Hand-over after visits to three water and food laboratories.

They titrate by hand all day, and results differ from person to person. They want a benchtop automatic titrator: a motor-driven 25 mL burette doses titrant into a stirred beaker, an electrode is read, and the end point and result are shown. We expect 1,500 a year, at a mid-market price.

**Dosing**
- Full stroke correct within 0.2%, in no more than 40 s; steps of 1 µL or finer; 2 bar available for viscous titrants.
- Titrants are dilute acids, alkalis and salts in water. Some spoil in light, yet users must see bubbles.
- Users change burettes by hand, without tools or drips, with under 30 N. Some will add a second burette later.
- Titrant for 25 fillings at hand.

**Sample**
- Their 250 mL beakers: 68 mm across, 92 mm high. Smallest sample 100 mL.
- Room for three 12 mm electrodes, four tubes and a temperature probe.
- Stirring up to 2,500 rpm.
- Probes lift 50 mm clear of the rim, hold twice their weight at any height, and stay over the beaker when the middle of their holder is nudged sideways with 2 N.
- Electrodes plug in by BNC, separate references by 4 mm plug. Range 1,800 mV either way; a 500 megohm electrode must not read more than 0.1% low.

**Bench**
- Console no more than 230 mm wide and 340 mm deep with its sockets; bottle and beaker may stand beside it. Shelf 550 mm above the bench. Up to 4 kg.
- 10 to 40 °C, 100 to 240 V, IEC 61010-1. Spilt titrant must not reach the mains. Wiped with ethanol.

We assemble, wire and test in house, with CNC lathes and mills. Regular suppliers cover castings, rubber, circuit boards, sheet metal, springs, glass, plastics moulding, extrusions, plating and catalogue parts.

The designer's answer:

**What the dose demands**

1. *A syringe, not a pumped tube.* A peristaltic tube changes its volume as it wears, which 0.2% doesn't allow. A piston in a ground bore fixes the volume by two lengths.

2. *Bore 25.23 mm, stroke 50 mm.* The area is 500 mm², so 2 bar needs 0.2 × 500 = 100 N.
   - A 16 mm bore needs only 40 N but a 124 mm stroke. The drive frame, 84 mm tall for 50 mm, would grow to 158 mm, more than the deck's height of about 131 mm.
   - A 36 mm bore needs 204 N, beyond a 200 N screw motor.
   - With the bore held to +0.013 mm, a stroke gives 24.997 to 25.023 mL. That uses up to 0.09% and leaves the rest for the drive.

3. *A screw of 2 mm lead.* One stroke is 25 turns of 1,600 microsteps, or 40,000 steps of 0.63 µL. The Tr8 screw's lead angle is about 5 degrees, so it holds itself and needs no brake.

4. *Play is taken up before dosing.* The piston's foot sits in a T-slot with 0.5 mm of play so that it can slide in and out. That play is worth 0.5 × 500 = 250 µL. The carriage therefore runs 2 mm below zero and comes back up before the outlet opens.

**Liquid above, supply ahead**

5. *The drive stands in the console, under the burette.* A drive beside the burette would widen the console. Here the motor hangs to 11.5 mm above the bench, and a 14 mm push rod comes up through the deck to the piston.

6. *Leaks run forward and out.* The dock has a closed floor with a trough 20 mm wide, open at the front, and a soft wiper round the push rod. Kerbs 2.3 mm high surround both bay openings. The power supply lies ahead of both bays, never under a burette.

7. *Two equal bays.* The left one is closed by a cover until a second burette is bought.

**Changing burettes without a drip**

8. *The valve leaves with the burette.* Ball check valves would be simpler, but a 3 mm ball that lifts 0.5 mm passes 7.1 × 0.5 = 3.5 µL before it seats. A flat rotary valve has no such loss. A PTFE rotor turns a quarter turn on a PCTFE seat, under 80 N from a spring. On about 111 mm² that is 7 bar, against 2 bar of liquid.

9. *A loose coupling.* The motor in the tower turns the stem through a slot with 0.4 mm of play on each side, so that the burette slides on without aiming. The motor turns on 8 degrees at each end to recover the play. With a friction of 0.15, the rotor needs about 80 × 0.15 × 4.2 = 50 N mm; the geared motor gives 150.

10. *Rails and one ball detent.* The casing's flange, 4 mm thick, runs under two rails that take the piston's thrust. A 14 N ball in a cone of 31 degrees, with 9 more for friction, lets go at about 14 × tan 40 = 12 N.

11. *Only inert materials touch titrant:* HDPE, FEP, PTFE, PCTFE, FFKM, borosilicate and the nozzle's PP. PTFE shrinks in the cold, with a marked step near 19 °C, and it creeps. A dry O-ring behind a thin skirt keeps the lip on the glass.

12. *A dark tinted tube round the barrel* is to cut the light but leave bubbles visible through a window in the casing.

**Probes over a beaker on the bench**

13. *Stirring from above.* A magnetic stirrer needs a plate under the beaker and a loose bar that gets lost. A 28 mm propeller on a motor in the probe holder leaves the beaker on the bench.

14. *One disc holds everything.* Three electrodes lean out by 3 degrees at the top, so that they lift past the stirrer's housing.

15. *A sprung brake on a 10 mm rod.* The spring's 12 N acts through a bell crank of 19 to 7.8 mm and presses with 29 N. With a friction of 0.15 on both sides of the rod that holds 8.8 N; the head weighs an estimated 2.4 N with one electrode and 3 N with three. A button frees it.

16. *A collar with a peg* stops the arm above the beaker's floor and keeps it from swinging while it is down.

**Case and electronics**

17. Tub and shell are PC-ABS V0 with 3 mm walls. Inside, a 1.5 mm galvanised steel chassis forms the rear panel and carries supply, inlet, earth stud and the main and input boards. The electrode socket sits 30 mm of wire from the input board, since a source of 500 megohms picks up noise on a long lead. A polyester film seals keypad and window edge.

**Making 1,500 a year**

- Case, dock, tower, casing, arm, disc and stirrer: injection moulded. Walls mostly 2 to 3 mm, draft, cored bosses, slides for side holes.
- Chassis and pump frame: laser cut and bent, inside radius one thickness. The frame is of galvanised S320GD, with a guaranteed yield of 320 MPa. The piston's thrust acts 47 mm ahead of the guide rod, so at 200 N the upper flange sees 200 N × 47 mm / 47.1 mm³ = 200 MPa beside the rod, where soft galvanised sheet may yield.
- Piston, rotor, stem, cap, fittings and rod: turned. Valve body and carriage: milled. These small fluoroplastic and metal pieces need true faces more than a low price each.
- Barrel: drawn glass, bore ground, honed and polished, with a lead-in at both ends.
- Bottle: blow moulded in HDPE with 2% carbon black; its cap is moulded in black PP. Tinted shield: cut from extruded tube.
- Bought: both steppers, lead screw and nut, guide shaft, bushes, thrust bearing, O-rings, ball detent, stirrer motor, display, supply, fused inlet with switch, sockets, electrode and probe.

**Order of assembly**

1. Wire supply, inlet, earth and boards on the chassis; screw it into the tub.
2. Build carriage and drive on the pump frame.
3. Close the valve. Put valve, barrel cap, barrel, shield and piston into the casing from behind and below, and snap in the base. Add tubes and their locks.
4. Screw drive and tower to the dock, close the tower and slide the burette on.
5. Fit display, key board, keypad, pump and bay cover to the shell; plug in and close the case.
6. Screw in the rod; add collar, arm, disc, stirrer and probes.
7. Test earth, leaks and weighed volume.

**Check against the brief**

- Stroke within 0.2%: bore gives at most 0.09%; the whole drive to be tested by weighing.
- Step: 0.63 µL by calculation; to be tested, since drag can swallow single microsteps.
- 40 s: needs 37.5 rpm of the screw; to be tested.
- 2 bar: 100 N, plus an estimated 75 N of drag, against 200 N. To be tested.
- Titrants: met by choice of materials. Light: the barrel's tint is to be tested, both for the light it stops and for the bubbles it must still show; met at the bottle, which is black because white HDPE lets light through. Its 1.6 mm wall carries 0.02 × 950 kg/m³ × 0.0016 m = 0.03 kg/m² of carbon black; even at a low 1 m² of absorption per gram, only e^-30 of the light passes. The cap's 1.2 mm vent stays open.
- Burette change: about 12 N plus rail friction; force and drips to be tested.
- Second burette: bay and fixings are there; whether the 25 W supply runs both pumps at once is to be tested. With its cover off, the left bay opens above the inlet's live tabs and the mains leads; a barrier over them has to be worked out before release.
- 25 fillings (625 mL): met, over 800 mL.
- Smallest sample: to be tested. The bulb's top lies 26 mm above the beaker's inner floor, and 26 mm × 3,298 mm² = 86 mL; whether 100 mL, about 30 mm deep, also covers the junction depends on the electrode. If it doesn't, the need is missed until the electrode's seat is lowered or one with a lower junction is chosen.
- Three electrodes, four tubes, one probe: met, by three holes of 12.2 mm, four of 5.5 mm and one more of 5.5 mm for the probe.
- 2,500 rpm: motor rated 3,500; to be tested in liquid.
- Lift: met, 83 mm clear of the rim. Twice the weight: 8.8 N against about 6 with three electrodes; to be tested.
- Nudge: 2 N × 96 mm = 192 N mm. Lowered, the collar holds 2 × 0.15 × 250 × 5 = 375 if its thumb screw presses with 250 N; to be tested. Raised, missed: the brake alone holds 8.8 × 5 = 44. Before release the arm must be keyed to the rod and the rod locked in its socket, after which the arm can no longer be swung aside. The key's play, and a lock that holds the rod's screwed foot at the right angle, have to be worked out.
- Sockets: met, one of each, so one electrode is read at a time. Range and electrode loading: to be tested.
- Console: met, 205 wide and 302 deep. Shelf: met, 459 mm at the raised stirrer's boot, with its cable bending just above. Mass: met, 3.4 kg estimated.
- 10 to 40 °C, mains range, IEC 61010-1, spills and ethanol: to be tested.
- Price: not costed.

Trade-offs: the arm sinks by itself while its button is pressed, so the user must hold it. Missed: nothing else keeps glass electrodes from dropping on a hand at the beaker. Before release a drag ring in the arm must do so, gripping the rod with 4.5 N, half as much again as the head's estimated 3 N; lifting then takes about 7.5 N. Its seat and squeeze have to be worked out for the keyed rod, and its grip tried both dry and wet with ethanol. Samples under 100 mL that don't cover bulb and junction must be diluted. The black bottle hides its level, which shows only with the cap off. The model still lacks the arm's key, the rod's lock, the drag ring and the barrier over the mains parts.

design.py (build123d, millimetres) builds the pieces and their assembly, and ends with product, the parts list, where each made piece names the folder of its shop programs. Its other words: bodies: what moves as one, the first standing still; joins: how the copies of a body hold; joints: a tree, each at 0 in the pose drawn; stops: copies that meet at the end of a range; couples: gears, screws, belts and cables; followers: pushed along until they touch; springs: their two ends; order: each copy with the way it comes from, and how far; show: about six seconds of the product at work; beside: lies by the product; pushed: stays until it is moved on; yearly: how many are made in a year; spec: the ratings, loads, sizes and flows of such a product; turn: leaves its place by turning; harnesses: wires and cables with their ends, holds and runs, cut to length. Part 1 of 4:

FILE: design.py
"""Automatic potentiometric titrator: console, piston pump, 25 mL exchange burette, probe arm and stirrer."""
from functools import cache
from math import cos, radians, sin, sqrt, tan

from build123d import *


DRAFT = 0.6
WALL, COVER_WALL, THIN_WALL = 3, 2.5, 2  # case; pump and burette; arm and stirrer
LOW = (Align.CENTER, Align.CENTER, Align.MIN)
HIGH = (Align.CENTER, Align.CENTER, Align.MAX)
SIDES = (-1, 1)
PILOT = {2.2: 1.75, 3.5: 2.8}  # holes for thread-forming screws
INSERT_D, INSERT_HOLE, BOSS_D = 4.95, 7, 9.5  # M4 heat-set inserts

# Console
CASE_HALF, BASE_HALF, CORNER, SHELL_DRAFT = 102.5, 97.5, 6, 3
FRONT_Y, BOW, REAR_Y, BASE_REAR_Y = 7.5, 5, 296, 291
FLOOR_Z, SEAM_LOW, SEAM_HIGH, SEAM_GAP, LAP = 3, 68, 112, 0.5, 2.5
SEAM_BEND = [(56, SEAM_LOW), (100, SEAM_LOW), (90, SEAM_HIGH), (156, SEAM_HIGH)]
BASE_FRONT_Y, THROAT, CHIN_Z, CHIN_LEAN, CHIN_BOW = 48, (44, 49), 54.5, 26, 6.5
SLOPE, PANEL_FOOT, PANEL_L = 33, (8, 77.5), 131
DECK = [(131, 128), (215, 131.5), (300, 130.5)]
BAY_X, BAY_Y, BAY_Z = 50.5, 186, 133  # the piston's axis, on the plinth of the right bay
PLINTH, BAY_OPENING = (35.5, -27, 80), (29, -20, 75)  # half width, front, rear
KERB_H, KERB_T = 2.3, 1.8  # keeps spills on the deck out of the bays
EARS_Y, EAR_T = (-34.5, 90.5), 3
ROD_X, ROD_Y, SOCKET_Z = 87, 283, 132
FEET = [(s * 87, y) for s in SIDES for y in (57, 282)]
CASE_SCREWS = [(s * x, y, z) for s in SIDES for x, y, z in ((24, 14, 64), (84, 264, SEAM_HIGH))]
WELL_D, WELL_FLOOR = 7.5, 3

# Keypad and display, along and up the sloping panel
FILM, EMBOSS, KEYPAD_MARGIN = 0.26, 0.3, 2.5
WINDOW_AT, WINDOW = (-11.5, 70.5), (116, 85)
DISPLAY, BEZEL = (127, 98.5, 6.2), (WINDOW[0] + 4, WINDOW[1] + 4)  # the film laps the bezel and seals on it
MENU_X, PAD_X, PAD_PITCH, ENTER_Y = -84, 72, (14.3, 16.7), 24.5
START_KEY, ENTER_KEY = (MENU_X, ENTER_Y), (PAD_X, ENTER_Y)
MENU_KEYS = [(MENU_X, 106 - k * PAD_PITCH[1]) for k in range(4)]
SOFT_KEYS = [(WINDOW_AT[0] + k * 24, 15) for k in range(-2, 3)]
NUMBER_KEYS = [(PAD_X + i * PAD_PITCH[0], y) for _, y in MENU_KEYS for i in (-1, 0, 1)]
ARROW_KEYS = {0: (PAD_X + 15, ENTER_Y), 90: (PAD_X, ENTER_Y + 13), 180: (PAD_X - 15, ENTER_Y), 270: (PAD_X, ENTER_Y - 13)}
KEY_MATRIX = [[*MENU_KEYS, START_KEY], SOFT_KEYS, *[[*NUMBER_KEYS[k::3], ARROW_KEYS[180 - 90 * k]] for k in range(3)], [ENTER_KEY, ARROW_KEYS[270]]]
KEYS = sum(KEY_MATRIX, [])
SWITCH_H, PCB = 9.5, 1.6
KEY_DROP = SWITCH_H - EMBOSS + 0.15  # from the panel's face to the key board: each switch stands 0.15 under its key
KEY_BOARD, KEY_BOARD_HOLE = (-92, 7, 94, 121), (34, 18)
KEY_POSTS = [(MENU_X, 41), (-78, 81), (-47.5, 13), (0.5, 13), (48, 13), (88, 41), (79, 64), (65, 98)]

# Chassis and what stands on it
SHEET, CHASSIS_HALF, CHASSIS_Y, CHASSIS_Z, CHASSIS_TOP = 1.5, 72, (66, 290), 13, 118
PANEL_HOOKS = (-60, -20, 20, 60)  # ribs of the shell hold the rear panel's top edge
CHASSIS_SCREWS = [(s * 64, y) for s in SIDES for y in (72, 245)]
SUPPLY_AT, SUPPLY_PITCH, EARTH_AT = (-42, 118), 55, (-10, 205)  # the supply lies ahead of both bays
INLET_AT, INLET_CUT = (-44, 38), (47.5, 27.5)
BOARD_Z, NUT_H, LUG_T, LOCK_T = CHASSIS_Z + 8, 3.2, 0.8, 0.9
EARTH_NUTS = [CHASSIS_Z + SHEET + k * (NUT_H + LUG_T + LOCK_T) for k in range(3)]  # each earth lug has its own nut
MAIN_BOARD, INPUT_BOARD = (0, 80, 94, 160), (-16, 232, 58, 288)
MAIN_HOLES = [(x, y) for x in (5, 67) for y in (85, 155)]
INPUT_HOLES = [(x, y) for x in (-11, 53) for y in (237, 272)]
USB_Y = 120
DRAIN_AT, MOTOR_NOTCH = (44, 196), (27, 182, 230)  # a pump's motor dips through the floor: inner edge, front, rear
JACKS = {"stirrer": (1, 5.5, 11), "probe": (18, 3, 10)}  # x, height over the board, hole
SOCKETS = {"Electrode": ((26, 44), 9.5, 12.7), "Reference": ((46, 44), 8, 11)}  # screwed to the panel: place, thread, nut
STIRRER_JACK = JACKS["stirrer"][0] - 4.5, CHASSIS_Y[1] - 12
VENTS = [(x, 85) for x in range(-10, 61, 7)]

# Pump, about the piston's axis
DOCK_HALF, DOCK_FRONT, DOCK_REAR, DOCK_Z, DOCK_LEAN = 37, -29, 85, 160, 11
BAY_COVER_REAR, BAY_COVER_Z = 82, 148.5
FLANGE_HALF, FLANGE_Y, FLANGE_Z, SLIDE_PLAY = 29.5, (-26, 31), (151.5, 155.5), 0.25
CHANNEL_Z, NOTCH_W = FLANGE_Z[0], 20
NOTCH_Z, WIPER_D = 139.5, 17  # the trough's floor, with its ribs, setting ledge and wiper
DETENT_AT, DETENT_BOSS = (19.5, 25.5), 12
VALVE_Z, TOWER_HALF, HEAD_R, TOWER_Y = 273, 25, 29, (32, 77, 82)
HUMP_HALF, HUMP_Y, HUMP_Z, TIP_REST_AT = 22, 106, (178, 239), (-15.5, 98.5)
# The drive: 25 turns of 1,600 steps make one stroke
FRAME_T, FRAME_HALF, FRAME_Y, FRAME_Z = 2.5, 25, (-1, 8, 62), (51.5, 135.5)
SCREW_Y, SCREW_L, LEAD, GUIDE_Y, GUIDE_D, STEPPER_L = 20, 80, 2, 47, 7.97, 40
MOTOR_HOLES = [(s * 15.5, SCREW_Y + t * 15.5) for s in SIDES for t in SIDES]
NUT_HOLES = [(8 * cos(radians(a)), SCREW_Y + 8 * sin(radians(a))) for a in range(45, 360, 90)]
FRAME_SCREWS = [(s * 17, y) for s in SIDES for y in (14, 42)]
TOWER_SCREWS = [(s * 13, 58) for s in SIDES]
STROKE, UNDERRUN, OVERRUN = 50, 2, 0.5  # the run below zero takes up the play of T-slot and syringe
CARRIAGE_Z, CARRIAGE_T, CARRIAGE_HALF, CARRIAGE_Y = FRAME_Z[0] + FRAME_T + UNDERRUN, 20, 11, (-9, 56)
TAIL_W, TAIL_Y, TAIL_T = 6, 68, 4.5
SPIGOT_W, SPIGOT_R, SPIGOT_L = 10, 3, 6  # square, so that the T-slot lies along the rails
HOME_X, HOME_Z = 2.5, CARRIAGE_Z + CARRIAGE_T - TAIL_T - UNDERRUN - 8  # set in its slots to trip 0.4 above the stop
HOME_SLOT, PLUNGER_TOP = (2.5, 3.8), 8.9
HOME_HOLES = [(HOME_X + s * 4.75, HOME_Z) for s in SIDES]
CARRIAGE_TOP, PUSH_D, PUSH_TOP = CARRIAGE_Z + CARRIAGE_T, 14, 149
FOOT_D, FOOT_T, FOOT_Z, NECK_D = 9, 3, 143.5, 5
VALVE_MOTOR_Y, VALVE_CAN, VALVE_CAN_OFF, VALVE_EAR_PITCH = 48, (35, 29), 8, 42
VALVE_MOTOR_EARS = [(s * VALVE_EAR_PITCH / 2, VALVE_Z - VALVE_CAN_OFF) for s in SIDES]
COVER_SCREWS = [(0, 291), (0, 170.5)]
PUMP_BOARD, PUMP_BOARD_Y = (-20, 184, 20, 260), 39
PUMP_BOARD_HOLES = [(s * 16, z) for s in SIDES for z in (188, 250)]
MAGNET_AT, VANE_R = (7, VALVE_Z - 15.5), 18
TANG_T, TANG_END, COUPLING_D = 2, 36.5, 10
TANG_PLAY, LOST_TURN = 0.4, 8

# Burette, about the piston's axis
CASING_R, CASING_BORE, BARREL_R = 25, 23, 21.7
SIGHT_W, SIGHT_Z = 22.5, (180, 256)
LOCK_D, LOCK_HOLE, LOCK_X, LOCK_NECK_X, LOCK_TOP, SLEEVE_D = 22, 22.8, (22, 36), 31, 18, 6
# The syringe and the valve
BORE, GLASS_D, GLASS_Z, PISTON_Z, PISTON_H = 25.23, 30, (172, 255.5), 178, 20  # 25 mL in one stroke
CAP_Z, CAP_FLATS, CAP_RING, PISTON_RING, PORT_RING = 256, 27, (21, 2.5), (19.5, 2.5), (2.5, 1)  # O-rings: bore, cord
CAP_GROOVE, PISTON_GROOVE, PORT_GAP = 3.15, 3.15, 0.75
SHIELD_D, SHIELD_WALL = 43, 1.5
VALVE_HALF, VALVE_H, VALVE_Y, SEAT_Y, PORT_R, PASSAGE = 15, 14, (-8, 26), 5, 4, 1.5
PORT_DEPTH, PORT_THREAD, ROTOR_D, ROTOR_T, STEM_D = 8.5, 7, 14, 6, 6  # M6 flat-bottom ports
VALVE_SCREWS = [(s * 11, 0) for s in SIDES]
TUBE_D, TUBE_BORE, TUBE_BEND, FLARE_D, FLARE_T, WASHER_T = 2.4, 1.4, 6.5, 4.6, 0.5, 1
PORT_X = VALVE_HALF - PORT_DEPTH
FITTING_X, GRIP_X, GRIP_D = PORT_X + WASHER_T + FLARE_T + PORT_GAP, (17, 24, 32), 17.5
GRIP_NOTCHES, LOCK_KEY = (0, 60, 120), (3, 12.5)
BEAD, GROOVE = 0.3, 0.24

# Arm, about the rod's axis with x along it
ROD_D, ROD_TOP, ARM_TURN, ARM_REACH, LIFT = 10, 371, -40, 96, 170
ARM_HALF, BEAM_Z, RING_Z, RING_SEAM, RING_R = 9, (150, 179), (110, 126), 118, (35, 45.5)
BUTTON_AT, BUTTON_D, BUTTON_OUT, BUTTON_TRAVEL = (31, 161), 18, 12, 2.2
ARM_SEAM = [(-15, 164.5), (32, 160), (37.5, RING_SEAM), (160, RING_SEAM)]
PIVOT, PIVOT_D, LEVER_Z, LEVER_Y = (12, 3), 4.4, (156.2, 165.8), (-4, -1)
ARM_BORE, NOSE_ANGLE, SPRING_ROOM = ROD_D + 0.2, -25, 7.2
RING_SCREWS = [(ARM_REACH + 40.25 * cos(radians(a)), 40.25 * sin(radians(a))) for a in (60, 140, 220, 300)]
COLLAR_D, COLLAR_H, PEG, PEG_Z = 17, 8.5, ((-3, 3), (6.3, 8.8)), BEAM_Z[0] + 4
BUTTON_PIN, PIN_FLOOR, PIN_MOUTH, PIN_BUSH = (2.5, 20), 7.9, 2.2, 4.6  # the button's guide pin, and its bush in the rear wall

# Guide disc and what stands in it, about the disc's axis
DISC_R, DISC_Z, PLATFORM_R, PLATFORM_Z, RIM_Z, NOTCHES, DISC_TURN = 46.25, (127.5, 131.5), 33, 134.5, 137, 30, 30
KEY_ANGLE, STIRRER_KEY = 4.7, ((7, 9.5), (-1.2, 1.2), (133.5, RIM_Z + 0.5))
ELECTRODE_R, ELECTRODE_ANGLES, ELECTRODE_HOLE, FINGER_Z = 23.5, (60, 180, 300), 12.2, 99  # for 12 mm electrodes
ELECTRODE_LEAN, ELECTRODE_Z = 3, RIM_Z - 0.5  # they lean out, and lift past the stirrer's belly
TUBE_R, TUBE_ANGLES, TUBE_HOLE, PROBE_R, PROBE_ANGLE = 20, (5, 30, 245, 270), 5.5, 25.6, 130
STIRRER_Z, STIRRER_R, SPIGOT_Z, SOCKET_D = (RIM_Z, 224, 275.5), (10.3, 18.5, 13.5), 114, 16.2
MOTOR_Z, SHAFT_Z, PROPELLER_Z, PROPELLER_D = 205, (85, 202), 8, 28
TIP_Z, NOZZLE_Z, NOZZLE_BORE = (52, 140.5, 150.5), (20, 58), 0.5  # the clear nozzle under the sample's surface
BEAKER_AT, BEAKER_R, BEAKER_H = (153, 221), 34, 92
BOTTLE_AT, BOTTLE_R, BOTTLE_Z, BOTTLE_NECK, DIP_X = (76, 352), 40, (182, 217, 234), 32, 4  # GL32 neck

PANEL = Plane((0, *PANEL_FOOT), x_dir=(1, 0, 0), z_dir=(0, -sin(radians(SLOPE)), cos(radians(SLOPE))))


def slope(degrees):
    return tan(radians(degrees))


def polar(r, angle):
    return r * cos(radians(angle)), r * sin(radians(angle))


def facing_rear(y):
    """A plane across Y whose sketches read (x, z); a negative extrusion runs to the rear."""
    return Plane.XZ.offset(-y)


def pin(d, tip, root, draft=DRAFT):
    """A boss or a cored hole: d across at its tip, widening toward its root."""
    way = Vector(root) - Vector(tip)
    plane = Plane(tip, z_dir=way)
    if not draft:
        return Solid.make_cylinder(d / 2, way.length, plane)
    return Solid.make_cone(d / 2, d / 2 + way.length * slope(draft), way.length, plane)


def post(d, at, tip, root, draft=DRAFT):
    return pin(d, (*at, tip), (*at, root), draft)


def rearward(d, at, tip, root, draft=DRAFT):
    """A boss or hole along Y at (x, z)."""
    return pin(d, (at[0], tip, at[1]), (at[0], root, at[1]), draft)


def cored(d, at, floor, mouth, along=post):
    """A drafted hole that is d across half way down."""
    return along(d - abs(mouth - floor) * slope(DRAFT), at, floor, mouth)


def block(x, y, z):
    """A box between pairs of coordinates."""
    return Solid.make_box(*(abs(b - a) for a, b in (x, y, z)), Plane((min(x), min(y), min(z))))


def rib(x, y, tip, root):
    """An upright rib over those spans at its tip, thicker at its root."""
    with BuildPart() as web:
        for z, grow in ((tip, 0), (root, 2 * abs(root - tip) * slope(DRAFT))):
            with BuildSketch(Plane((sum(x) / 2, sum(y) / 2, z))):
                Rectangle(abs(x[1] - x[0]) + grow, abs(y[1] - y[0]) + grow)
        loft(ruled=True)
    return web.part


def outline(points):
    """A face inside (u, v) corners; a third number rounds that corner."""
    with BuildSketch() as face:
        Polygon(*[p[:2] for p in points], align=None)
        for u, v, radius in (p for p in points if len(p) > 2):
            fillet(face.vertices().sort_by_distance((u, v, 0))[0], radius)
    shape = face.face()
    return shape if shape.normal_at().Z > 0 else -shape


def turned(profile, plane=Plane.XZ, axis=Axis.Z):
    """The solid of revolution of an (r, z) profile."""
    with BuildPart() as body:
        with BuildSketch(plane):
            add(outline(profile))
        revolve(axis=axis)
    return body.part


def across(face, plane=Plane.YZ, reach=300):
    """A side view drawn out both ways."""
    with BuildPart() as prism:
        with BuildSketch(plane):
            add(face)
        extrude(amount=reach, both=True)
    return prism.part


def inside(face, inset):
    with BuildSketch() as smaller:
        add(face)
        if inset:
            offset(amount=-inset, kind=Kind.INTERSECTION)
    return smaller.sketch


def tube(d, bore, length):
    return turned([(bore / 2, 0), (d / 2, 0), (d / 2, length), (bore / 2, length)])


def board(extent, holes, d, cut_out=None):
    x0, y0, x1, y1 = extent
    with BuildPart() as laminate:
        with BuildSketch():
            with Locations(((x0 + x1) / 2, (y0 + y1) / 2)):
                RectangleRounded(x1 - x0, y1 - y0, 2)
            with Locations(*holes):
                Circle(d / 2, mode=Mode.SUBTRACT)
            if cut_out:
                with Locations(WINDOW_AT):
                    RectangleRounded(*cut_out, 2, mode=Mode.SUBTRACT)
        extrude(amount=PCB)
    return laminate.part


# ---------------------------------------------------------------- console

def shell_in(z):
    return (z - SEAM_LOW) * slope(SHELL_DRAFT)


def plan(z, flank, front, rear, bow, inset):
    """The case's outline at height z; flank(height of the seam) is its half width."""
    bend = Edge.make_bezier(*SEAM_BEND)
    side = [(flank(p.Y) - inset, p.X) for p in (bend @ (k / 6) for k in range(7))]
    fore, aft = side[0][0], side[-1][0]
    with BuildSketch(Plane.XY.offset(z)) as section:
        with BuildLine():
            ThreePointArc((-fore, front), (0, front - bow), (fore, front))
            Line((-aft, rear), (aft, rear))
            for s in SIDES:
                if fore == aft and z != FLOOR_Z + inset:
                    Line((s * fore, front), (s * aft, rear))
                    continue
                Line((s * fore, front), (s * fore, side[0][1]))
                Spline([(s * x, y) for x, y in side], tangents=[(0, 1), (0, 1)])
                Line((s * aft, side[-1][1]), (s * aft, rear))
        make_face()
        ends = section.vertices().group_by(Axis.Y)
        fillet(ends[0] + ends[-1], CORNER - inset)
    return section.sketch


@cache
def under_seam(rise):
    """All that lies below the seam, which sweeps down from the deck to the chin."""
    nose = FRONT_Y - 60, SEAM_LOW + rise - 60 * slope(SLOPE)
    with BuildSketch() as side:
        with BuildLine():
            bend = Bezier(*[(y, z + rise) for y, z in SEAM_BEND])
            Polyline(bend @ 1, (400, SEAM_HIGH + rise), (400, -80), (nose[0], -80), nose, (FRONT_Y, SEAM_LOW + rise), bend @ 0)
        make_face()
    return across(side.sketch)


def seam_prism(inset):
    rear = REAR_Y - shell_in(SEAM_HIGH)
    with BuildPart() as prism:
        add(plan(CHIN_Z, lambda seam: CASE_HALF - shell_in(seam), FRONT_Y + inset, rear - inset, BOW, inset))
        extrude(amount=SEAM_HIGH, dir=(0, 0, 1))
    return prism.part


@cache
def tub_body(inset):
    def chin(z):
        return z, FRONT_Y + (SEAM_LOW - z) * slope(CHIN_LEAN) + inset * 1.1, CHIN_BOW

    rows = [(FLOOR_Z + inset, BASE_FRONT_Y + inset, BOW), (THROAT[1] + inset, THROAT[0] + inset, BOW), chin(CHIN_Z + inset), chin(SEAM_HIGH + 6)]
    with BuildPart() as body:
        for z, front, bow in rows:
            rise = z - FLOOR_Z
            rear = BASE_REAR_Y + (REAR_Y - shell_in(SEAM_HIGH) - BASE_REAR_Y) * rise / (SEAM_HIGH - FLOOR_Z)
            add(plan(z, lambda seam: BASE_HALF + (CASE_HALF - shell_in(seam) - BASE_HALF) * rise / (seam - FLOOR_Z), front, rear - inset, bow, inset))
        loft(ruled=True)
        fillet(body.edges().group_by(Axis.Z)[0], 4 - inset)
    return body.part


def case_wells(grow):
    """The wells through which the case screws go in from below."""
    return [post(WELL_D + 2 * grow, (x, y), z - WELL_FLOOR + grow, FLOOR_Z + grow / 2 if y > THROAT[0] else CHIN_Z - 2 + grow) for x, y, z in CASE_SCREWS]


def rear_opening():
    """The chassis' rear panel fills it."""
    low, top = CHASSIS_Z - 0.3, SEAM_HIGH + 10
    corners = [(s * (CHASSIS_HALF + 0.2 + (z - low) * slope(0.5)), z) for s, z in ((-1, low), (1, low), (1, top), (-1, top))]
    return across(outline(corners), facing_rear(CHASSIS_Y[1] + 30), 40)


USB_OPENING = block((BASE_HALF - 6, BASE_HALF + 60), (USB_Y - 9, USB_Y + 9), (BOARD_Z, BOARD_Z + 11))


@cache
def make_tub():
    with BuildPart() as tub:
        add(tub_body(0))
        add(tub_body(WALL), mode=Mode.SUBTRACT)
        add(under_seam(0), mode=Mode.INTERSECT)
        add(((seam_prism(1.5) - seam_prism(WALL - 0.4)) & under_seam(LAP)) - under_seam(-1))  # lap
        add([post(WELL_D + 4, (x, y), z, FLOOR_Z + 1) & tub_body(1) for x, y, z in CASE_SCREWS])
        add([post(7.5, at, CHASSIS_Z, FLOOR_Z + 1) for at in CHASSIS_SCREWS])
        add([post(15, at, 1, FLOOR_Z + 1) for at in FEET])
        add(post(6, (0, REAR_Y / 2), 1, FLOOR_Z + 1))  # gate pad
        with BuildSketch(Plane.XY.offset(FLOOR_Z)):
            with Locations((SUPPLY_AT[0], 110)), GridLocations(8, 0, 8, 1):
                SlotOverall(40, 3, rotation=90)  # air inlet
            with Locations(DRAIN_AT):
                SlotOverall(40, 3, rotation=90)  # drain
        extrude(amount=WALL, mode=Mode.SUBTRACT)
        add([post(12.4, at, FLOOR_Z, 0) for at in FEET], mode=Mode.SUBTRACT)
        add(case_wells(0), mode=Mode.SUBTRACT)
        add([post(3.9, (x, y), z + 1, z - 5, 0) for x, y, z in CASE_SCREWS], mode=Mode.SUBTRACT)
        add([cored(PILOT[3.5], at, CHASSIS_Z - 8.7, CHASSIS_Z) for at in CHASSIS_SCREWS], mode=Mode.SUBTRACT)
        add(rear_opening(), mode=Mode.SUBTRACT)
        add(USB_OPENING, mode=Mode.SUBTRACT)
    return tub.part


def bay_block(x, sizes, z, inset=0):
    half, front, rear = sizes
    with BuildPart() as pad:
        with BuildSketch(Plane((x, BAY_Y + (front + rear) / 2, z[0]))):
            RectangleRounded(2 * (half - inset), rear - front - 2 * inset, 4 - inset)
        extrude(amount=z[1] - z[0] - inset)
    return pad.part


@cache
def shell_body(inset):
    crest, toe = PANEL.from_local_coords((0, PANEL_L)), PANEL.from_local_coords((0, -30))
    with BuildSketch() as side:
        with BuildLine():
            Polyline(DECK[-1], (DECK[-1][0], 40), (toe.Y, 40), (toe.Y, toe.Z), (crest.Y, crest.Z), DECK[0])
            ThreePointArc(*DECK)
        make_face()
        fillet(side.vertices().sort_by_distance((*DECK[0], 0))[0], 2)
        fillet(side.vertices().sort_by(Axis.Y)[-1], 3.5)
    with BuildPart() as body:
        for z in (CHIN_Z, DOCK_Z):
            add(plan(z, lambda seam: CASE_HALF - shell_in(z), FRONT_Y + shell_in(z) + inset, REAR_Y - shell_in(z) - inset, BOW, inset))
        loft(ruled=True)
        add(across(inside(side.sketch, inset)), mode=Mode.INTERSECT)
        if not inset:
            flanks = [f for f in body.faces() if abs(f.normal_at().Z) < 0.1]
            rim = [e for f in flanks for e in f.edges() if e.bounding_box().min.Z > CHIN_Z + 1]
            fillet(rim, 1.5)
        add([bay_block(s * BAY_X, PLINTH, (120, BAY_Z), inset) for s in SIDES])
    return body.part


EARS = [(s * BAY_X, BAY_Y + y) for s in SIDES for y in EARS_Y]
ROD_SOCKETS = [(s * ROD_X, ROD_Y) for s in SIDES]
KEY_POST_HOLE = 5.6


def key_posts():
    """Upright, and long enough in plan for screws that go in square to the panel."""
    with BuildPart() as posts:
        with BuildSketch(*[Plane(PANEL.from_local_coords((x, y - 1.8, -KEY_DROP))).offset(-3) for x, y in KEY_POSTS]):
            SlotCenterToCenter(3, 4.3, rotation=90)
        extrude(amount=15, taper=-DRAFT)
        with Locations(PANEL.offset(-KEY_DROP)):
            Box(400, 400, KEY_DROP - 2, align=LOW, mode=Mode.INTERSECT)
    return posts.part


def kerb(x):
    half, front, rear = BAY_OPENING
    with BuildPart() as rim:
        with BuildSketch(Plane((x, BAY_Y + (front + rear) / 2, BAY_Z))):
            for grow, mode in ((0.5 + KERB_T, Mode.ADD), (0.5, Mode.SUBTRACT)):
                RectangleRounded(2 * (half + grow), rear - front + 2 * grow, 4 + grow, mode=mode)
        extrude(amount=KERB_H)
    return rim.part


def panel_hook(x):
    """The rear panel's top edge stands between this rib and the shell's wall."""
    face, low, top = CHASSIS_Y[1] - SHEET - 0.2, SEAM_HIGH + 1, CHASSIS_TOP + 1
    side = [(face - 7, low), (face - 1.5, low), (face, low + 2.5), (face + 0.05, top), (REAR_Y, top), (REAR_Y, BAY_Z), (face - 12, BAY_Z)]
    return rib((x - 0.7, x + 0.7), (face - 20, REAR_Y), low, BAY_Z) & across(outline(side)) & shell_body(1)


@cache
def shell_moulding():
    shift = WALL * slope(SLOPE)  # upright holes drift down the panel through its wall
    with BuildPart() as shell:
        add(shell_body(0))
        add(shell_body(WALL), mode=Mode.SUBTRACT)
        add(under_seam(SEAM_GAP), mode=Mode.SUBTRACT)
        add(seam_prism(1.3) & under_seam(LAP), mode=Mode.SUBTRACT)
        add([post(7, (x, y), z, BAY_Z) & shell_body(1) for x, y, z in CASE_SCREWS])
        add([post(BOSS_D, at, BAY_Z - 9, BAY_Z) for at in EARS])
        add([post(16, at, SOCKET_Z - 16, SOCKET_Z) for at in ROD_SOCKETS])
        add([key_posts(), *map(panel_hook, PANEL_HOOKS), *[kerb(s * BAY_X) for s in SIDES]])
        with BuildSketch(PANEL):
            with Locations((WINDOW_AT[0], WINDOW_AT[1] + shift / 2)):
                Rectangle(BEZEL[0] + 0.5, BEZEL[1] + 0.5 + shift)
            with Locations(*[(x, y + shift / 2) for x, y in KEYS]):
                RectangleRounded(7.5, 7 + shift, 1)
        extrude(amount=(WALL + 0.2) / cos(radians(SLOPE)), dir=(0, 0, -1), mode=Mode.SUBTRACT)
        add([bay_block(s * BAY_X, BAY_OPENING, (BAY_Z - 4, BAY_Z + 1)) for s in SIDES], mode=Mode.SUBTRACT)
        add([cored(PILOT[3.5], (x, y), z + (13 if z < SEAM_HIGH else 16), z) for x, y, z in CASE_SCREWS], mode=Mode.SUBTRACT)
        add([cored(INSERT_D, at, BAY_Z - INSERT_HOLE, BAY_Z) for at in EARS], mode=Mode.SUBTRACT)
        add([post(8.92, at, SOCKET_Z - 13.5, SOCKET_Z, 0) for at in ROD_SOCKETS], mode=Mode.SUBTRACT)
    return shell.part


def make_shell():
    with BuildPart() as shell:
        add(shell_moulding())
        with Locations(PANEL.offset(-KEY_DROP)), Locations(*KEY_POSTS):
            Cylinder(PILOT[2.2] / 2, KEY_POST_HOLE, align=LOW, mode=Mode.SUBTRACT)
    return shell.part


def keypad_edge():
    """Right-hand corners of the keypad, and the middle of its bowed lower edge."""
    corners = [(CASE_HALF - shell_in(PANEL.from_local_coords((0, y)).Z) - KEYPAD_MARGIN, y) for y in (KEYPAD_MARGIN, PANEL_L - KEYPAD_MARGIN - 0.5)]
    return *corners, (0, KEYPAD_MARGIN - BOW / cos(radians(SLOPE)))


@cache
def keypad_outline():
    (x0, y0), (x1, y1), middle = keypad_edge()
    with BuildSketch() as film:
        with BuildLine():
            ThreePointArc((-x0, y0), middle, (x0, y0))
            Polyline((x0, y0), (x1, y1), (-x1, y1), (-x0, y0))
        make_face()
        fillet(film.vertices(), 3)
    return film.face()


def embossed_keys(z):
    with BuildPart() as keys:
        with BuildSketch(Plane.XY.offset(z)):
            with Locations(*MENU_KEYS):
                RectangleRounded(18, 12, 2)
            with Locations(START_KEY):
                RectangleRounded(18, 17, 2)
            with Locations(*SOFT_KEYS):
                RectangleRounded(17, 12, 2)
            with Locations(ENTER_KEY):
                RectangleRounded(16, 13, 2)
            with Locations(*NUMBER_KEYS):
                Circle(5.25)
            for angle, at in ARROW_KEYS.items():
                with Locations(Location(at, angle)):
                    add(outline([(-4.5, -8.5, 1.2), (10.5, 0, 1.2), (-4.5, 8.5, 1.2)]))
        extrude(amount=EMBOSS, taper=45)
    return keys.part


@cache
def make_keypad():
    with BuildPart() as keypad:
        with BuildSketch():
            add(keypad_outline())
            with Locations(WINDOW_AT):
                RectangleRounded(*WINDOW, 0.8, mode=Mode.SUBTRACT)
        extrude(amount=FILM)
        add(embossed_keys(FILM))
        add(embossed_keys(0), mode=Mode.SUBTRACT)
    return keypad.part


def make_key_board():
    return board(KEY_BOARD, KEY_POSTS, 2.4, KEY_BOARD_HOLE)


def make_main_board():
    return board(MAIN_BOARD, MAIN_HOLES, 3.2)


def make_input_board():
    with BuildPart() as laminate:
        add(board(INPUT_BOARD, INPUT_HOLES, 3.2))
        add(post(2.1, (STIRRER_JACK[0] + 3.2, STIRRER_JACK[1] + 6.3), 0, PCB, 0), mode=Mode.SUBTRACT)  # the jack's peg
    return laminate.part


SUPPLY_HOLES = [(SUPPLY_AT[0], SUPPLY_AT[1] + s * SUPPLY_PITCH / 2) for s in SIDES]
FLOOR_HOLES = [(d, at) for d, places in ((4, [*CHASSIS_SCREWS, EARTH_AT]), (3.4, SUPPLY_HOLES), (4.2, MAIN_HOLES + INPUT_HOLES)) for at in places]
PANEL_HOLES = [(d, (x, BOARD_Z + PCB + h)) for x, h, d in JACKS.values()] + [(d + 0.2, at) for at, d, _ in SOCKETS.values()]
VENT = (30, 3)


def make_chassis():
    (front, rear), t = CHASSIS_Y, SHEET
    with BuildPart() as chassis:
        add(across(outline([(front, CHASSIS_Z), (rear, CHASSIS_Z, 2 * t), (rear, CHASSIS_TOP), (rear - t, CHASSIS_TOP), (rear - t, CHASSIS_Z + t, t), (front, CHASSIS_Z + t)]), reach=CHASSIS_HALF))
        add([post(d, at, CHASSIS_Z, CHASSIS_Z + t, 0) for d, at in FLOOR_HOLES], mode=Mode.SUBTRACT)
        with BuildSketch(Plane((0, sum(MOTOR_NOTCH[1:]) / 2, CHASSIS_Z))):
            with GridLocations(2 * CHASSIS_HALF, 0, 2, 1):
                RectangleRounded(2 * (CHASSIS_HALF - MOTOR_NOTCH[0]), MOTOR_NOTCH[2] - MOTOR_NOTCH[1], 3)
        extrude(amount=t, mode=Mode.SUBTRACT)
        with BuildSketch(facing_rear(rear)):
            with Locations(INLET_AT):
                RectangleRounded(*INLET_CUT, 1.5)
            for d, at in PANEL_HOLES:
                with Locations(at):
                    Circle(d / 2)
            with Locations(*VENTS):
                SlotOverall(*VENT, rotation=90)
        extrude(amount=t, mode=Mode.SUBTRACT)
    return chassis.part


def plinth_body(rear, top, lean, side, inset):
    """The tapered block on a bay, under a side view of its top."""
    with BuildPart() as body:
        for z in (BAY_Z - inset, top + 2):
            rise = z - BAY_Z
            with BuildSketch(Plane((0, (DOCK_FRONT + rear) / 2, z))):
                RectangleRounded(2 * (DOCK_HALF - rise * slope(lean) - inset), rear - DOCK_FRONT - 2 * (rise * slope(5) + inset), 4 - inset)
        loft(ruled=True)
        add(across(outline([(-40, 120), (100, 120), *side])), mode=Mode.INTERSECT)
        if not inset:
            fillet([e for f in body.faces() if abs(f.normal_at().Z) < 0.3 for e in f.edges() if e.bounding_box().min.Z > BAY_Z + 1], 1.5)
    return body.part


def ears(rear):
    with BuildPart() as tabs:
        with BuildSketch(Plane.XY.offset(BAY_Z)):
            for y, root in zip(EARS_Y, (DOCK_FRONT + 1.5, rear - 1.5)):
                with Locations((0, y)):
                    Circle(5)
                with Locations((0, (y + root) / 2)):
                    Rectangle(10, abs(y - root))
                with Locations((0, y)):
                    Circle(2.25, mode=Mode.SUBTRACT)
        extrude(amount=EAR_T)
    return tabs.part


@cache
def bay_cover_body(inset):
    top = BAY_COVER_Z - inset
    return plinth_body(BAY_COVER_REAR, top, 6, [(100, top), (15, top, 900), (-40, top - 3)], inset)


@cache
def make_bay_cover():
    with BuildPart() as cover:
        add(bay_cover_body(0))
        add(bay_cover_body(COVER_WALL), mode=Mode.SUBTRACT)
        add(ears(BAY_COVER_REAR))
    return cover.part


def make_socket_plug():
    with BuildPart() as plug:
        add(turned([(2, -8), (4, -8), (4, 0), (7.5, 0), (7.4, 2.8, 0.8), (0, 2.8), (0, 0), (1.9, 0)]))
        with Locations((0, 0, 2.8)):
            Box(1.8, 16, 1.2, align=HIGH, rotation=(0, 0, -8), mode=Mode.SUBTRACT)  # coin slot
    return plug.part


# ---------------------------------------------------------------- pump

@cache
def dock_body(inset, channel=True):
    top, floor, step = DOCK_Z - inset, CHANNEL_Z - inset, FLANGE_Y[1] + inset
    side = [(100, top), (step + 0.1, top), (step, floor), (-40, floor)] if inset and channel else [(100, top), (5, top, 300), (-40, top - 2.5)]
    return plinth_body(DOCK_REAR, top, DOCK_LEAN, side, inset)


RAIL_X, RAIL_Y, RAIL_Z = CASING_R + 0.4, -24, FLANGE_Z[1] + SLIDE_PLAY


def trough(grow, top):
    """The piston's foot passes along it, and leaks run out at its open front."""
    with BuildPart() as notch:
        with BuildSketch(Plane((0, -20, NOTCH_Z - grow))):
            SlotCenterToCenter(40, NOTCH_W + 2 * grow, rotation=90)
        extrude(amount=top - NOTCH_Z + grow, taper=-DRAFT)
    return notch.part


def dock_channel():
    """Open above: the burette's way between the rails."""
    mouth = FLANGE_HALF + 1
    return rib((-RAIL_X, RAIL_X), (-60, FLANGE_Y[1]), CHANNEL_Z, DOCK_Z + 1) + rib((-mouth, mouth), (-60, RAIL_Y), CHANNEL_Z, DOCK_Z + 1) + trough(0, DOCK_Z)


def rail_groove(side):
    """Open only to the front, so that the floor holds on to both walls."""
    with BuildPart() as groove:
        for y in (FLANGE_Y[1], -60):
            sink, rise = (FLANGE_Y[1] - y) * slope(DRAFT), -y * slope(DRAFT)
            inner, outer = side * (RAIL_X - 0.1), side * (FLANGE_HALF + SLIDE_PLAY + rise)
            add(facing_rear(y) * outline([(inner, CHANNEL_Z - sink), (outer, CHANNEL_Z - sink), (outer, RAIL_Z + rise), (inner, RAIL_Z + rise)]))
        loft(ruled=True)
    return groove.part


def setting_ledge():
    """It lifts a piston that was drawn out too far to the height of the T-slot."""
    toe, heel, top = DOCK_FRONT + 1.5, -NOTCH_W / 2 - 0.5, FOOT_Z - 0.2
    return rib((-1.2, 1.2), (toe, heel), top, NOTCH_Z - 0.5) & across(outline([(toe, NOTCH_Z - 0.5), (0, NOTCH_Z - 0.5), (0, top), (heel - 2.5, top)]))


def dock_ribs():
    """They carry the piston's thrust from the frame's bosses to the walls."""
    (x, rear), low = FRAME_SCREWS[-1], FRAME_Z[1] + 0.5
    spans = [((s * x - 0.9, s * x + 0.9), (DOCK_FRONT, rear)) for s in SIDES] + [((-DOCK_HALF, DOCK_HALF), (y - 0.9, y + 0.9)) for y in (NOTCH_W / 2 + COVER_WALL - 0.9, rear)]
    return [rib(*span, low, DOCK_Z) & dock_body(1) for span in spans]


WIRE_WAY = (8, 21), (65, 75)
WIRE_NOTCH = WIRE_WAY[0], (WIRE_WAY[1][0], TOWER_Y[1]), (DOCK_Z, DOCK_Z + 4)


@cache
def make_dock():
    with BuildPart() as dock:
        add(dock_body(0))
        add(dock_body(COVER_WALL), mode=Mode.SUBTRACT)
        add(ears(DOCK_REAR))
        add([post(BOSS_D, at, FRAME_Z[1], DOCK_Z) & dock_body(1) for at in FRAME_SCREWS])
        add([post(BOSS_D, at, DOCK_Z - 9, DOCK_Z - 1) for at in TOWER_SCREWS])
        add(post(10, DETENT_AT, CHANNEL_Z - DETENT_BOSS, CHANNEL_Z - 1))
        add([trough(COVER_WALL, CHANNEL_Z) & dock_body(1), *dock_ribs()])
        add([dock_channel(), *map(rail_groove, SIDES), post(WIPER_D, (0, 0), BAY_Z, NOTCH_Z, 0)], mode=Mode.SUBTRACT)
        add(setting_ledge())
        add(across(outline([(-40, RAIL_Z + 0.6), (RAIL_Y, RAIL_Z + 0.6), (RAIL_Y + 5, DOCK_Z), (-40, DOCK_Z)])), mode=Mode.SUBTRACT)  # the rails' noses
        add([post(INSERT_D - 0.2, at, FRAME_Z[1] + 13.5, FRAME_Z[1]) for at in FRAME_SCREWS], mode=Mode.SUBTRACT)
        add([post(4.4, at, DOCK_Z - COVER_WALL, FRAME_Z[1] + 13) for at in FRAME_SCREWS if at[1] > FLANGE_Y[1]], mode=Mode.SUBTRACT)
        add([cored(INSERT_D, at, DOCK_Z - INSERT_HOLE, DOCK_Z) for at in TOWER_SCREWS], mode=Mode.SUBTRACT)
        add(post(6, DETENT_AT, BAY_Z, CHANNEL_Z, 0), mode=Mode.SUBTRACT)
        add(block(*WIRE_WAY, (DOCK_Z - 4, DOCK_Z)), mode=Mode.SUBTRACT)
    return dock.part


def make_rod_wiper():
    """A grommet in the trough's floor whose lip lies on the push rod."""
    r, bore = WIPER_D / 2, PUSH_D / 2
    return turned([(bore + 0.3, -3.7), (r - 0.2, -3.7), (r + 0.45, -COVER_WALL), (r, -COVER_WALL), (r, 0), (r + 1.1, 0), (r + 1, 0.8), (bore - 0.1, 1.5), (bore - 0.1, 0.7), (bore + 0.25, 0)])


def tower_half(y):
    return TOWER_HALF - abs(TOWER_Y[1] - y) * slope(DRAFT)


def tower_section(y, inset, top=VALVE_Z):
    floor = DOCK_Z + inset + (abs(TOWER_Y[1] - y) * slope(DRAFT) if inset else 0)
    return facing_rear(y) * outline([(s * (tower_half(y) - inset), z) for s, z in ((-1, floor), (1, floor), (1, top), (-1, top))])


def about_valve(profile):
    """An (r, y) profile turned about the valve's axis."""
    return turned(profile, Plane.XY.offset(VALVE_Z), Axis((0, 0, VALVE_Z), (0, 1, 0)))


@cache
def tower_body(inset):
    front, rear, r = TOWER_Y[0] + inset, TOWER_Y[1] + inset, HEAD_R - inset
    with BuildPart() as body:
        add([tower_section(y, inset) for y in (front, 2 * TOWER_Y[1] - rear + 2 * inset)])
        loft(ruled=True)
        fillet(body.edges().filter_by(Axis.Z).group_by(Axis.Y)[0], 3.5 - inset)
        add(about_valve([(0, front), (r - 4, front), (r - 0.45, front + 5, 8 - inset), (r, rear), (0, rear)]))
    return body.part


STOP_PEGS = [(x, VALVE_Z + z) for x, z in (polar(10.5, 90 + s * (61.6 + LOST_TURN)) for s in SIDES)]


def tower_floor_holes():
    return [post(4.5, at, DOCK_Z - 1, DOCK_Z + COVER_WALL + 0.6, 0) for at in TOWER_SCREWS]


@cache
def make_tower():
    wall = TOWER_Y[0] + COVER_WALL
    with BuildPart() as tower:
        add(tower_body(0))
        add(tower_body(COVER_WALL), mode=Mode.SUBTRACT)
        add([rearward(7, (x * k, z), VALVE_MOTOR_Y - 0.8, wall - 1) & tower_body(1) for x, z in VALVE_MOTOR_EARS for k in (1, 1.1)])
        add([rearward(7, at, VALVE_MOTOR_Y, wall - 1) for at in COVER_SCREWS])
        add([rearward(4.5, at, PUMP_BOARD_Y, wall - 1) for at in PUMP_BOARD_HOLES])
        add([rearward(3, at, wall + 5, wall - 1) for at in STOP_PEGS])
        add([cored(PILOT[3.5], at, wall, VALVE_MOTOR_Y, rearward) for at in VALVE_MOTOR_EARS + COVER_SCREWS], mode=Mode.SUBTRACT)
        add([rearward(PILOT[2.2], at, PUMP_BOARD_Y - 5.5, PUMP_BOARD_Y, 0) for at in PUMP_BOARD_HOLES], mode=Mode.SUBTRACT)
        add(rearward(COUPLING_D + 0.5, (0, VALVE_Z), TOWER_Y[0], wall, 0), mode=Mode.SUBTRACT)
        add(tower_floor_holes(), mode=Mode.SUBTRACT)
        add(block(*WIRE_NOTCH), mode=Mode.SUBTRACT)
    return tower.part


@cache
def tower_cover_body(inset):
    front, rear, r = TOWER_Y[1] - inset, TOWER_Y[2] - inset, HEAD_R - inset
    low, top, back = HUMP_Z[0] + inset, HUMP_Z[1] - inset, HUMP_Y - inset
    with BuildPart() as hump:
        for y in (front, back):
            with BuildSketch(facing_rear(y)):
                with Locations((0, 200)):
                    Rectangle(2 * (HUMP_HALF - inset - (y - rear) * slope(DRAFT)), 100)
        loft(ruled=True)
        add(across(outline([(front, low), (back, low + 1, 20 - inset), (back, top, 3 - inset), (front, top + 0.5)])), mode=Mode.INTERSECT)
    with BuildPart() as body:
        add(tower_section(TOWER_Y[1], inset).moved(Location((0, -inset, 0))))
        extrude(amount=rear - front, dir=(0, 1, 0))
        fillet(body.edges().filter_by(Axis.Z).group_by(Axis.Y)[-1], 3 - inset)
        add(about_valve([(0, front), (r, front), (r - 0.1, rear + 0.5, 3.5 - inset), (0, rear + 0.5)]))
        add(hump.part)
    return body.part


def cover_wells(grow):
    return [rearward(WELL_D + 2 * grow, at, VALVE_MOTOR_Y + 2 - grow, HUMP_Y if not grow else TOWER_Y[2] - 1) for at in COVER_SCREWS]


TIP_REST_HOLE = post(6, TIP_REST_AT, HUMP_Z[1] - 3, HUMP_Z[1] + 40, 0)


@cache
def make_tower_cover():
    with BuildPart() as cover:
        add(tower_cover_body(0))
        add(tower_cover_body(COVER_WALL), mode=Mode.SUBTRACT)
        add(cover_wells(2))
        add(cover_wells(0), mode=Mode.SUBTRACT)
        add([rearward(3.9, at, VALVE_MOTOR_Y, VALVE_MOTOR_Y + 3, 0) for at in COVER_SCREWS], mode=Mode.SUBTRACT)
        add(TIP_REST_HOLE, mode=Mode.SUBTRACT)
    return cover.part


def make_tip_rest():
    return turned([(0, -12), (2.8, -12), (2.9, -5), (3.5, -3.1), (3, -3.1), (3, 0), (5.2, 0), (5.2, 2), (4, 2.5), (3.9, 10, 1.5), (1.8, 10), (1.55, -10.5), (0, -10.5)])


FRAME_FLOOR_HOLES = [(22.3, (0, SCREW_Y)), (4.2, (0, GUIDE_Y)), *[(3.4, at) for at in MOTOR_HOLES]]
FRAME_TOP_HOLES = [(10.5, (0, SCREW_Y)), (4.8, (0, GUIDE_Y)), (7, DETENT_AT), *[(4.5, at) for at in FRAME_SCREWS]]  # the guide is set parallel here
TIE_AT, TIE_SLOT = (16, 105), (2.5, 6)
TIE_SLOTS = [(TIE_AT[0] + s * 3.5, TIE_AT[1]) for s in SIDES]

TAIL_SLOT = TAIL_W + 1, (CARRIAGE_TOP - TAIL_T - UNDERRUN - 1.5, CARRIAGE_TOP + STROKE + 2)


def make_pump_frame():
    (toe, brow, web), (low, top), t = FRAME_Y, FRAME_Z, FRAME_T
    width, (z0, z1) = TAIL_SLOT
    with BuildPart() as frame:
        add(across(outline([(toe, low), (web, low, 2 * t), (web, top, 2 * t), (brow, top), (brow, top - t), (web - t, top - t, t), (web - t, low + t, t), (toe, low + t)]), reach=FRAME_HALF))
        add([post(d, at, low, low + t, 0) for d, at in FRAME_FLOOR_HOLES], mode=Mode.SUBTRACT)
        add([post(d, at, top - t, top, 0) for d, at in FRAME_TOP_HOLES], mode=Mode.SUBTRACT)
        with BuildSketch(facing_rear(web)):
            with Locations((0, (z0 + z1) / 2)):
                RectangleRounded(width, z1 - z0, 1)
            with Locations(*TIE_SLOTS):
                RectangleRounded(*TIE_SLOT, 1)
            with Locations(*HOME_HOLES):
                RectangleRounded(*HOME_SLOT, 1)
        extrude(amount=t, mode=Mode.SUBTRACT)
    return frame.part


GUIDE_L, GUIDE_THREAD = FRAME_Z[1] - FRAME_Z[0] - 2 * FRAME_T, 8


def make_guide_rod():
    r = GUIDE_D / 2
    with BuildPart() as rod:
        add(turned([(0, 0), (r - 0.4, 0), (r, 0.4), (r, GUIDE_L - 0.4), (r - 0.4, GUIDE_L), (0, GUIDE_L)]))
        for end, way in ((0, 1), (GUIDE_L, -1)):
            add(post(4, (0, 0), end, end + way * GUIDE_THREAD, 0), mode=Mode.SUBTRACT)
            add(post(3.3, (0, 0), end, end + way * (GUIDE_THREAD + 2), 0), mode=Mode.SUBTRACT)
    return rod.part


CARRIAGE_SIDE = [(CARRIAGE_HALF, CARRIAGE_Y[0], 5), (CARRIAGE_HALF, CARRIAGE_Y[1], 3), (TAIL_W / 2, CARRIAGE_Y[1], 4.5), (TAIL_W / 2, TAIL_Y, 1)]
CARRIAGE_OUTLINE = CARRIAGE_SIDE + [(-x, y, r) for x, y, r in CARRIAGE_SIDE[::-1]]
NUT_BORE, BUSH_D, NUT_THREAD, COUNTERBORE = 10.4, 12, 7, (9.5, 6)


def make_carriage():
    top = CARRIAGE_T
    with BuildPart() as carriage:
        add(outline(CARRIAGE_OUTLINE))
        extrude(amount=top)
        add(block((-20, 20), (CARRIAGE_Y[1], 80), (0, top - TAIL_T)), mode=Mode.SUBTRACT)  # the tail works the home switch
        add([post(d, (0, y), 0, top, 0) for d, y in ((5.5, 0), (NUT_BORE, SCREW_Y), (BUSH_D - 0.02, GUIDE_Y))], mode=Mode.SUBTRACT)
        with BuildSketch(Plane.XY.offset(top)):
            RectangleRounded(SPIGOT_W, SPIGOT_W, SPIGOT_R)
        extrude(amount=-SPIGOT_L - 0.5, mode=Mode.SUBTRACT)
        add(post(COUNTERBORE[0], (0, 0), 0, COUNTERBORE[1], 0), mode=Mode.SUBTRACT)
        add([post(d, at, top - deep, top, 0) for at in NUT_HOLES for d, deep in ((3, NUT_THREAD), (2.5, NUT_THREAD + 2))], mode=Mode.SUBTRACT)
    return carriage.part


PUSH_L, PUSH_THREAD, T_PLAY = PUSH_TOP - CARRIAGE_TOP, 10, 0.5
PUSH_ROD = [(0, 0), (PUSH_D / 2, 0), (PUSH_D / 2, PUSH_L - 0.4), (PUSH_D / 2 - 0.4, PUSH_L), (0, PUSH_L)]
PUSH_SPIGOT = SPIGOT_W - 0.04, SPIGOT_W - 0.04, SPIGOT_R + 0.2
T_FLOOR, T_NECK, T_WIDE, T_HIGH = FOOT_Z - CARRIAGE_TOP, NECK_D + 1, FOOT_D + 1, FOOT_T + T_PLAY
T_RAMP = 15  # the roof rises toward both mouths, and draws down a piston that stands high
T_RAMPS = [Location((0, 2 * s, T_FLOOR + T_HIGH), (s * T_RAMP, 0, 0)) for s in SIDES]


def make_push_rod():
    with BuildPart() as rod:
        add(turned(PUSH_ROD))
        with BuildSketch():
            RectangleRounded(*PUSH_SPIGOT)
        extrude(amount=-SPIGOT_L)
        add([post(d, (0, 0), -SPIGOT_L, deep - SPIGOT_L, 0) for d, deep in ((5, PUSH_THREAD), (4.2, PUSH_THREAD + 2))], mode=Mode.SUBTRACT)
        with Locations((0, 0, T_FLOOR)):  # T-slot for the piston's foot
            Box(T_WIDE, 20, T_HIGH, align=LOW, mode=Mode.SUBTRACT)
            Box(T_NECK, 20, 10, align=LOW, mode=Mode.SUBTRACT)
        with Locations(*T_RAMPS):
            Box(T_WIDE, 12, 1.5, align=HIGH, mode=Mode.SUBTRACT)
    return rod.part


COUPLING_Y = TOWER_Y[0] + 0.3
COUPLING_FLANGE, COUPLING_SLOT = (7.5, COVER_WALL - 0.1), TANG_END + 0.3 - COUPLING_Y


def make_valve_coupling():
    """Along z from its slotted face; the slot takes the valve's tang, the lug meets the tower's pegs.

    The vane covers the pump board's sensor except at the two ends of the turn."""
    r, (rim, flange), end = COUPLING_D / 2, COUPLING_FLANGE, VALVE_MOTOR_Y - 4.8 - COUPLING_Y
    with BuildPart() as coupling:
        add(turned([(0, 0), (r - 0.05, 0), (r, flange), (rim, flange), (rim, flange + 2), (r, flange + 2), (r - 0.1, end), (0, end)]))
        with Locations(Location((0, 0, flange), (0, 0, -45))), Locations((0, -8, 0)):
            Box(3, 9, 2, align=LOW)
        with Locations((0, 0, flange)):
            Cylinder(VANE_R, 2, arc_size=90, align=Align.MIN)
        slot = [(TANG_T / 2 + TANG_PLAY + 0.7, 0), (TANG_T / 2 + TANG_PLAY, 1), (TANG_T / 2 + TANG_PLAY, COUPLING_SLOT)]
        add(across(outline(slot + [(-x, z) for x, z in slot[::-1]]), Plane.XZ, 3.7), mode=Mode.SUBTRACT)
        with BuildSketch(Plane.XY.offset(end)):
            Circle(2.5)
            Rectangle(6, 2.95, mode=Mode.INTERSECT)
        extrude(amount=COUPLING_SLOT - end, mode=Mode.SUBTRACT)
    return coupling.part


def make_pump_board():
    """Seen from the rear, where its parts stand."""
    x0, z0, x1, z1 = PUMP_BOARD
    return board((x0, z0, x1, z1), PUMP_BOARD_HOLES, 2.4)


# ---------------------------------------------------------------- burette

def brow(r):
    """The casing's forehead: round in plan and from the front, fuller over the crown."""
    k, w, full = 2 - sqrt(2), (1 + sqrt(2)) / 3, 2
    arc = [(1, 0, 1, sqrt(0.5)), (1, k, w, sqrt(0.5)), (k, 1, w, full), (0, 1, 1, full)]
    faces = [Face.make_bezier_surface([[(s * r * x, 0, r * z), (s * r * x, -r, r * z), (0, -r, 0)] for x, z, _, _ in arc], [[u, u * v, u] for _, _, u, v in arc]) for s in SIDES]
    for middle in ((0, -r, 0), (0, 0, r)):
        faces.append(Face(Wire([Edge.make_three_point_arc((-r, 0, 0), middle, (r, 0, 0)), Edge.make_line((r, 0, 0), (-r, 0, 0))])))
    return Solid(Shell(faces)).fix().moved(Location((0, 0, VALVE_Z)))


def casing_bore(z):
    return CASING_BORE - (z - FLANGE_Z[0]) * slope(0.5)


def casing_bore_solid(grow=0):
    return turned([(0, 140), (casing_bore(140) + grow, 140), (casing_bore(VALVE_Z) + grow, VALVE_Z), (0, VALVE_Z)])


def casing_head(r, end, draft):
    with BuildPart() as head:
        add(brow(r))
        add(about_valve([(0, 0), (r, 0), (r + end * slope(draft), end), (0, end)]))
    return head.part


def barrel_bore(y):
    return BARREL_R + y * slope(1)


BASE_BEAD_Z, COVER_BEAD_Y = FLANGE_Z[0] + 6, VALVE_Y[1] + 2
SNAP_WINDOWS = [block((s * 20, s * 60), (-4, 4), (BASE_BEAD_Z - 1, BASE_BEAD_Z + 1)) for s in SIDES]


def lock_seat(start, end):
    """The hole for a tube lock, with a notch below for its key."""
    half, reach = LOCK_KEY[0] / 2 + 0.15, LOCK_KEY[1] + 0.3
    return pin(LOCK_HOLE, (start, 0, VALVE_Z), (end, 0, VALVE_Z), 0) + block((start, end), (-half, half), (VALVE_Z - reach, VALVE_Z))


def bead(r, at, high=BEAD):
    """Corners of a snap bead on a wall of radius r, or of its groove."""
    return [(r, at - 1), (r + high, at - 0.3), (r + high, at + 0.3), (r, at + 1)]


def snap_groove(r, at):
    return [(0, at - 1), *bead(r - 0.03, at, GROOVE + 0.03), (0, at + 1)]


def thrust_rib(x):
    """It takes the piston's thrust from the valve's top."""
    with BuildPart() as web:
        for y in (-24, 20):
            fall = (y - VALVE_Y[0]) * slope(DRAFT)
            with BuildSketch(facing_rear(y)):
                with Locations((x, VALVE_Z + VALVE_H + 0.1 + fall)):
                    Rectangle(2 - 2 * fall, 14, align=(Align.CENTER, Align.MIN))
        loft(ruled=True)
        add(casing_head(BARREL_R + 1, FLANGE_Y[1], 0), mode=Mode.INTERSECT)
    return web.part


def casing_flange():
    (front, rear), (low, top), lean = FLANGE_Y, FLANGE_Z, slope(DRAFT)
    side = [(front, low), (rear - 2, low), (rear, low + 1.1), (rear, top - rear * lean), (0, top), (front, top + front * lean)]
    plan_view = [(s * (FLANGE_HALF - abs(y) * lean), y) for s in SIDES for y in (front, 0, rear)[::s]]
    return across(outline(side)) & across(outline(plan_view), Plane.XY)
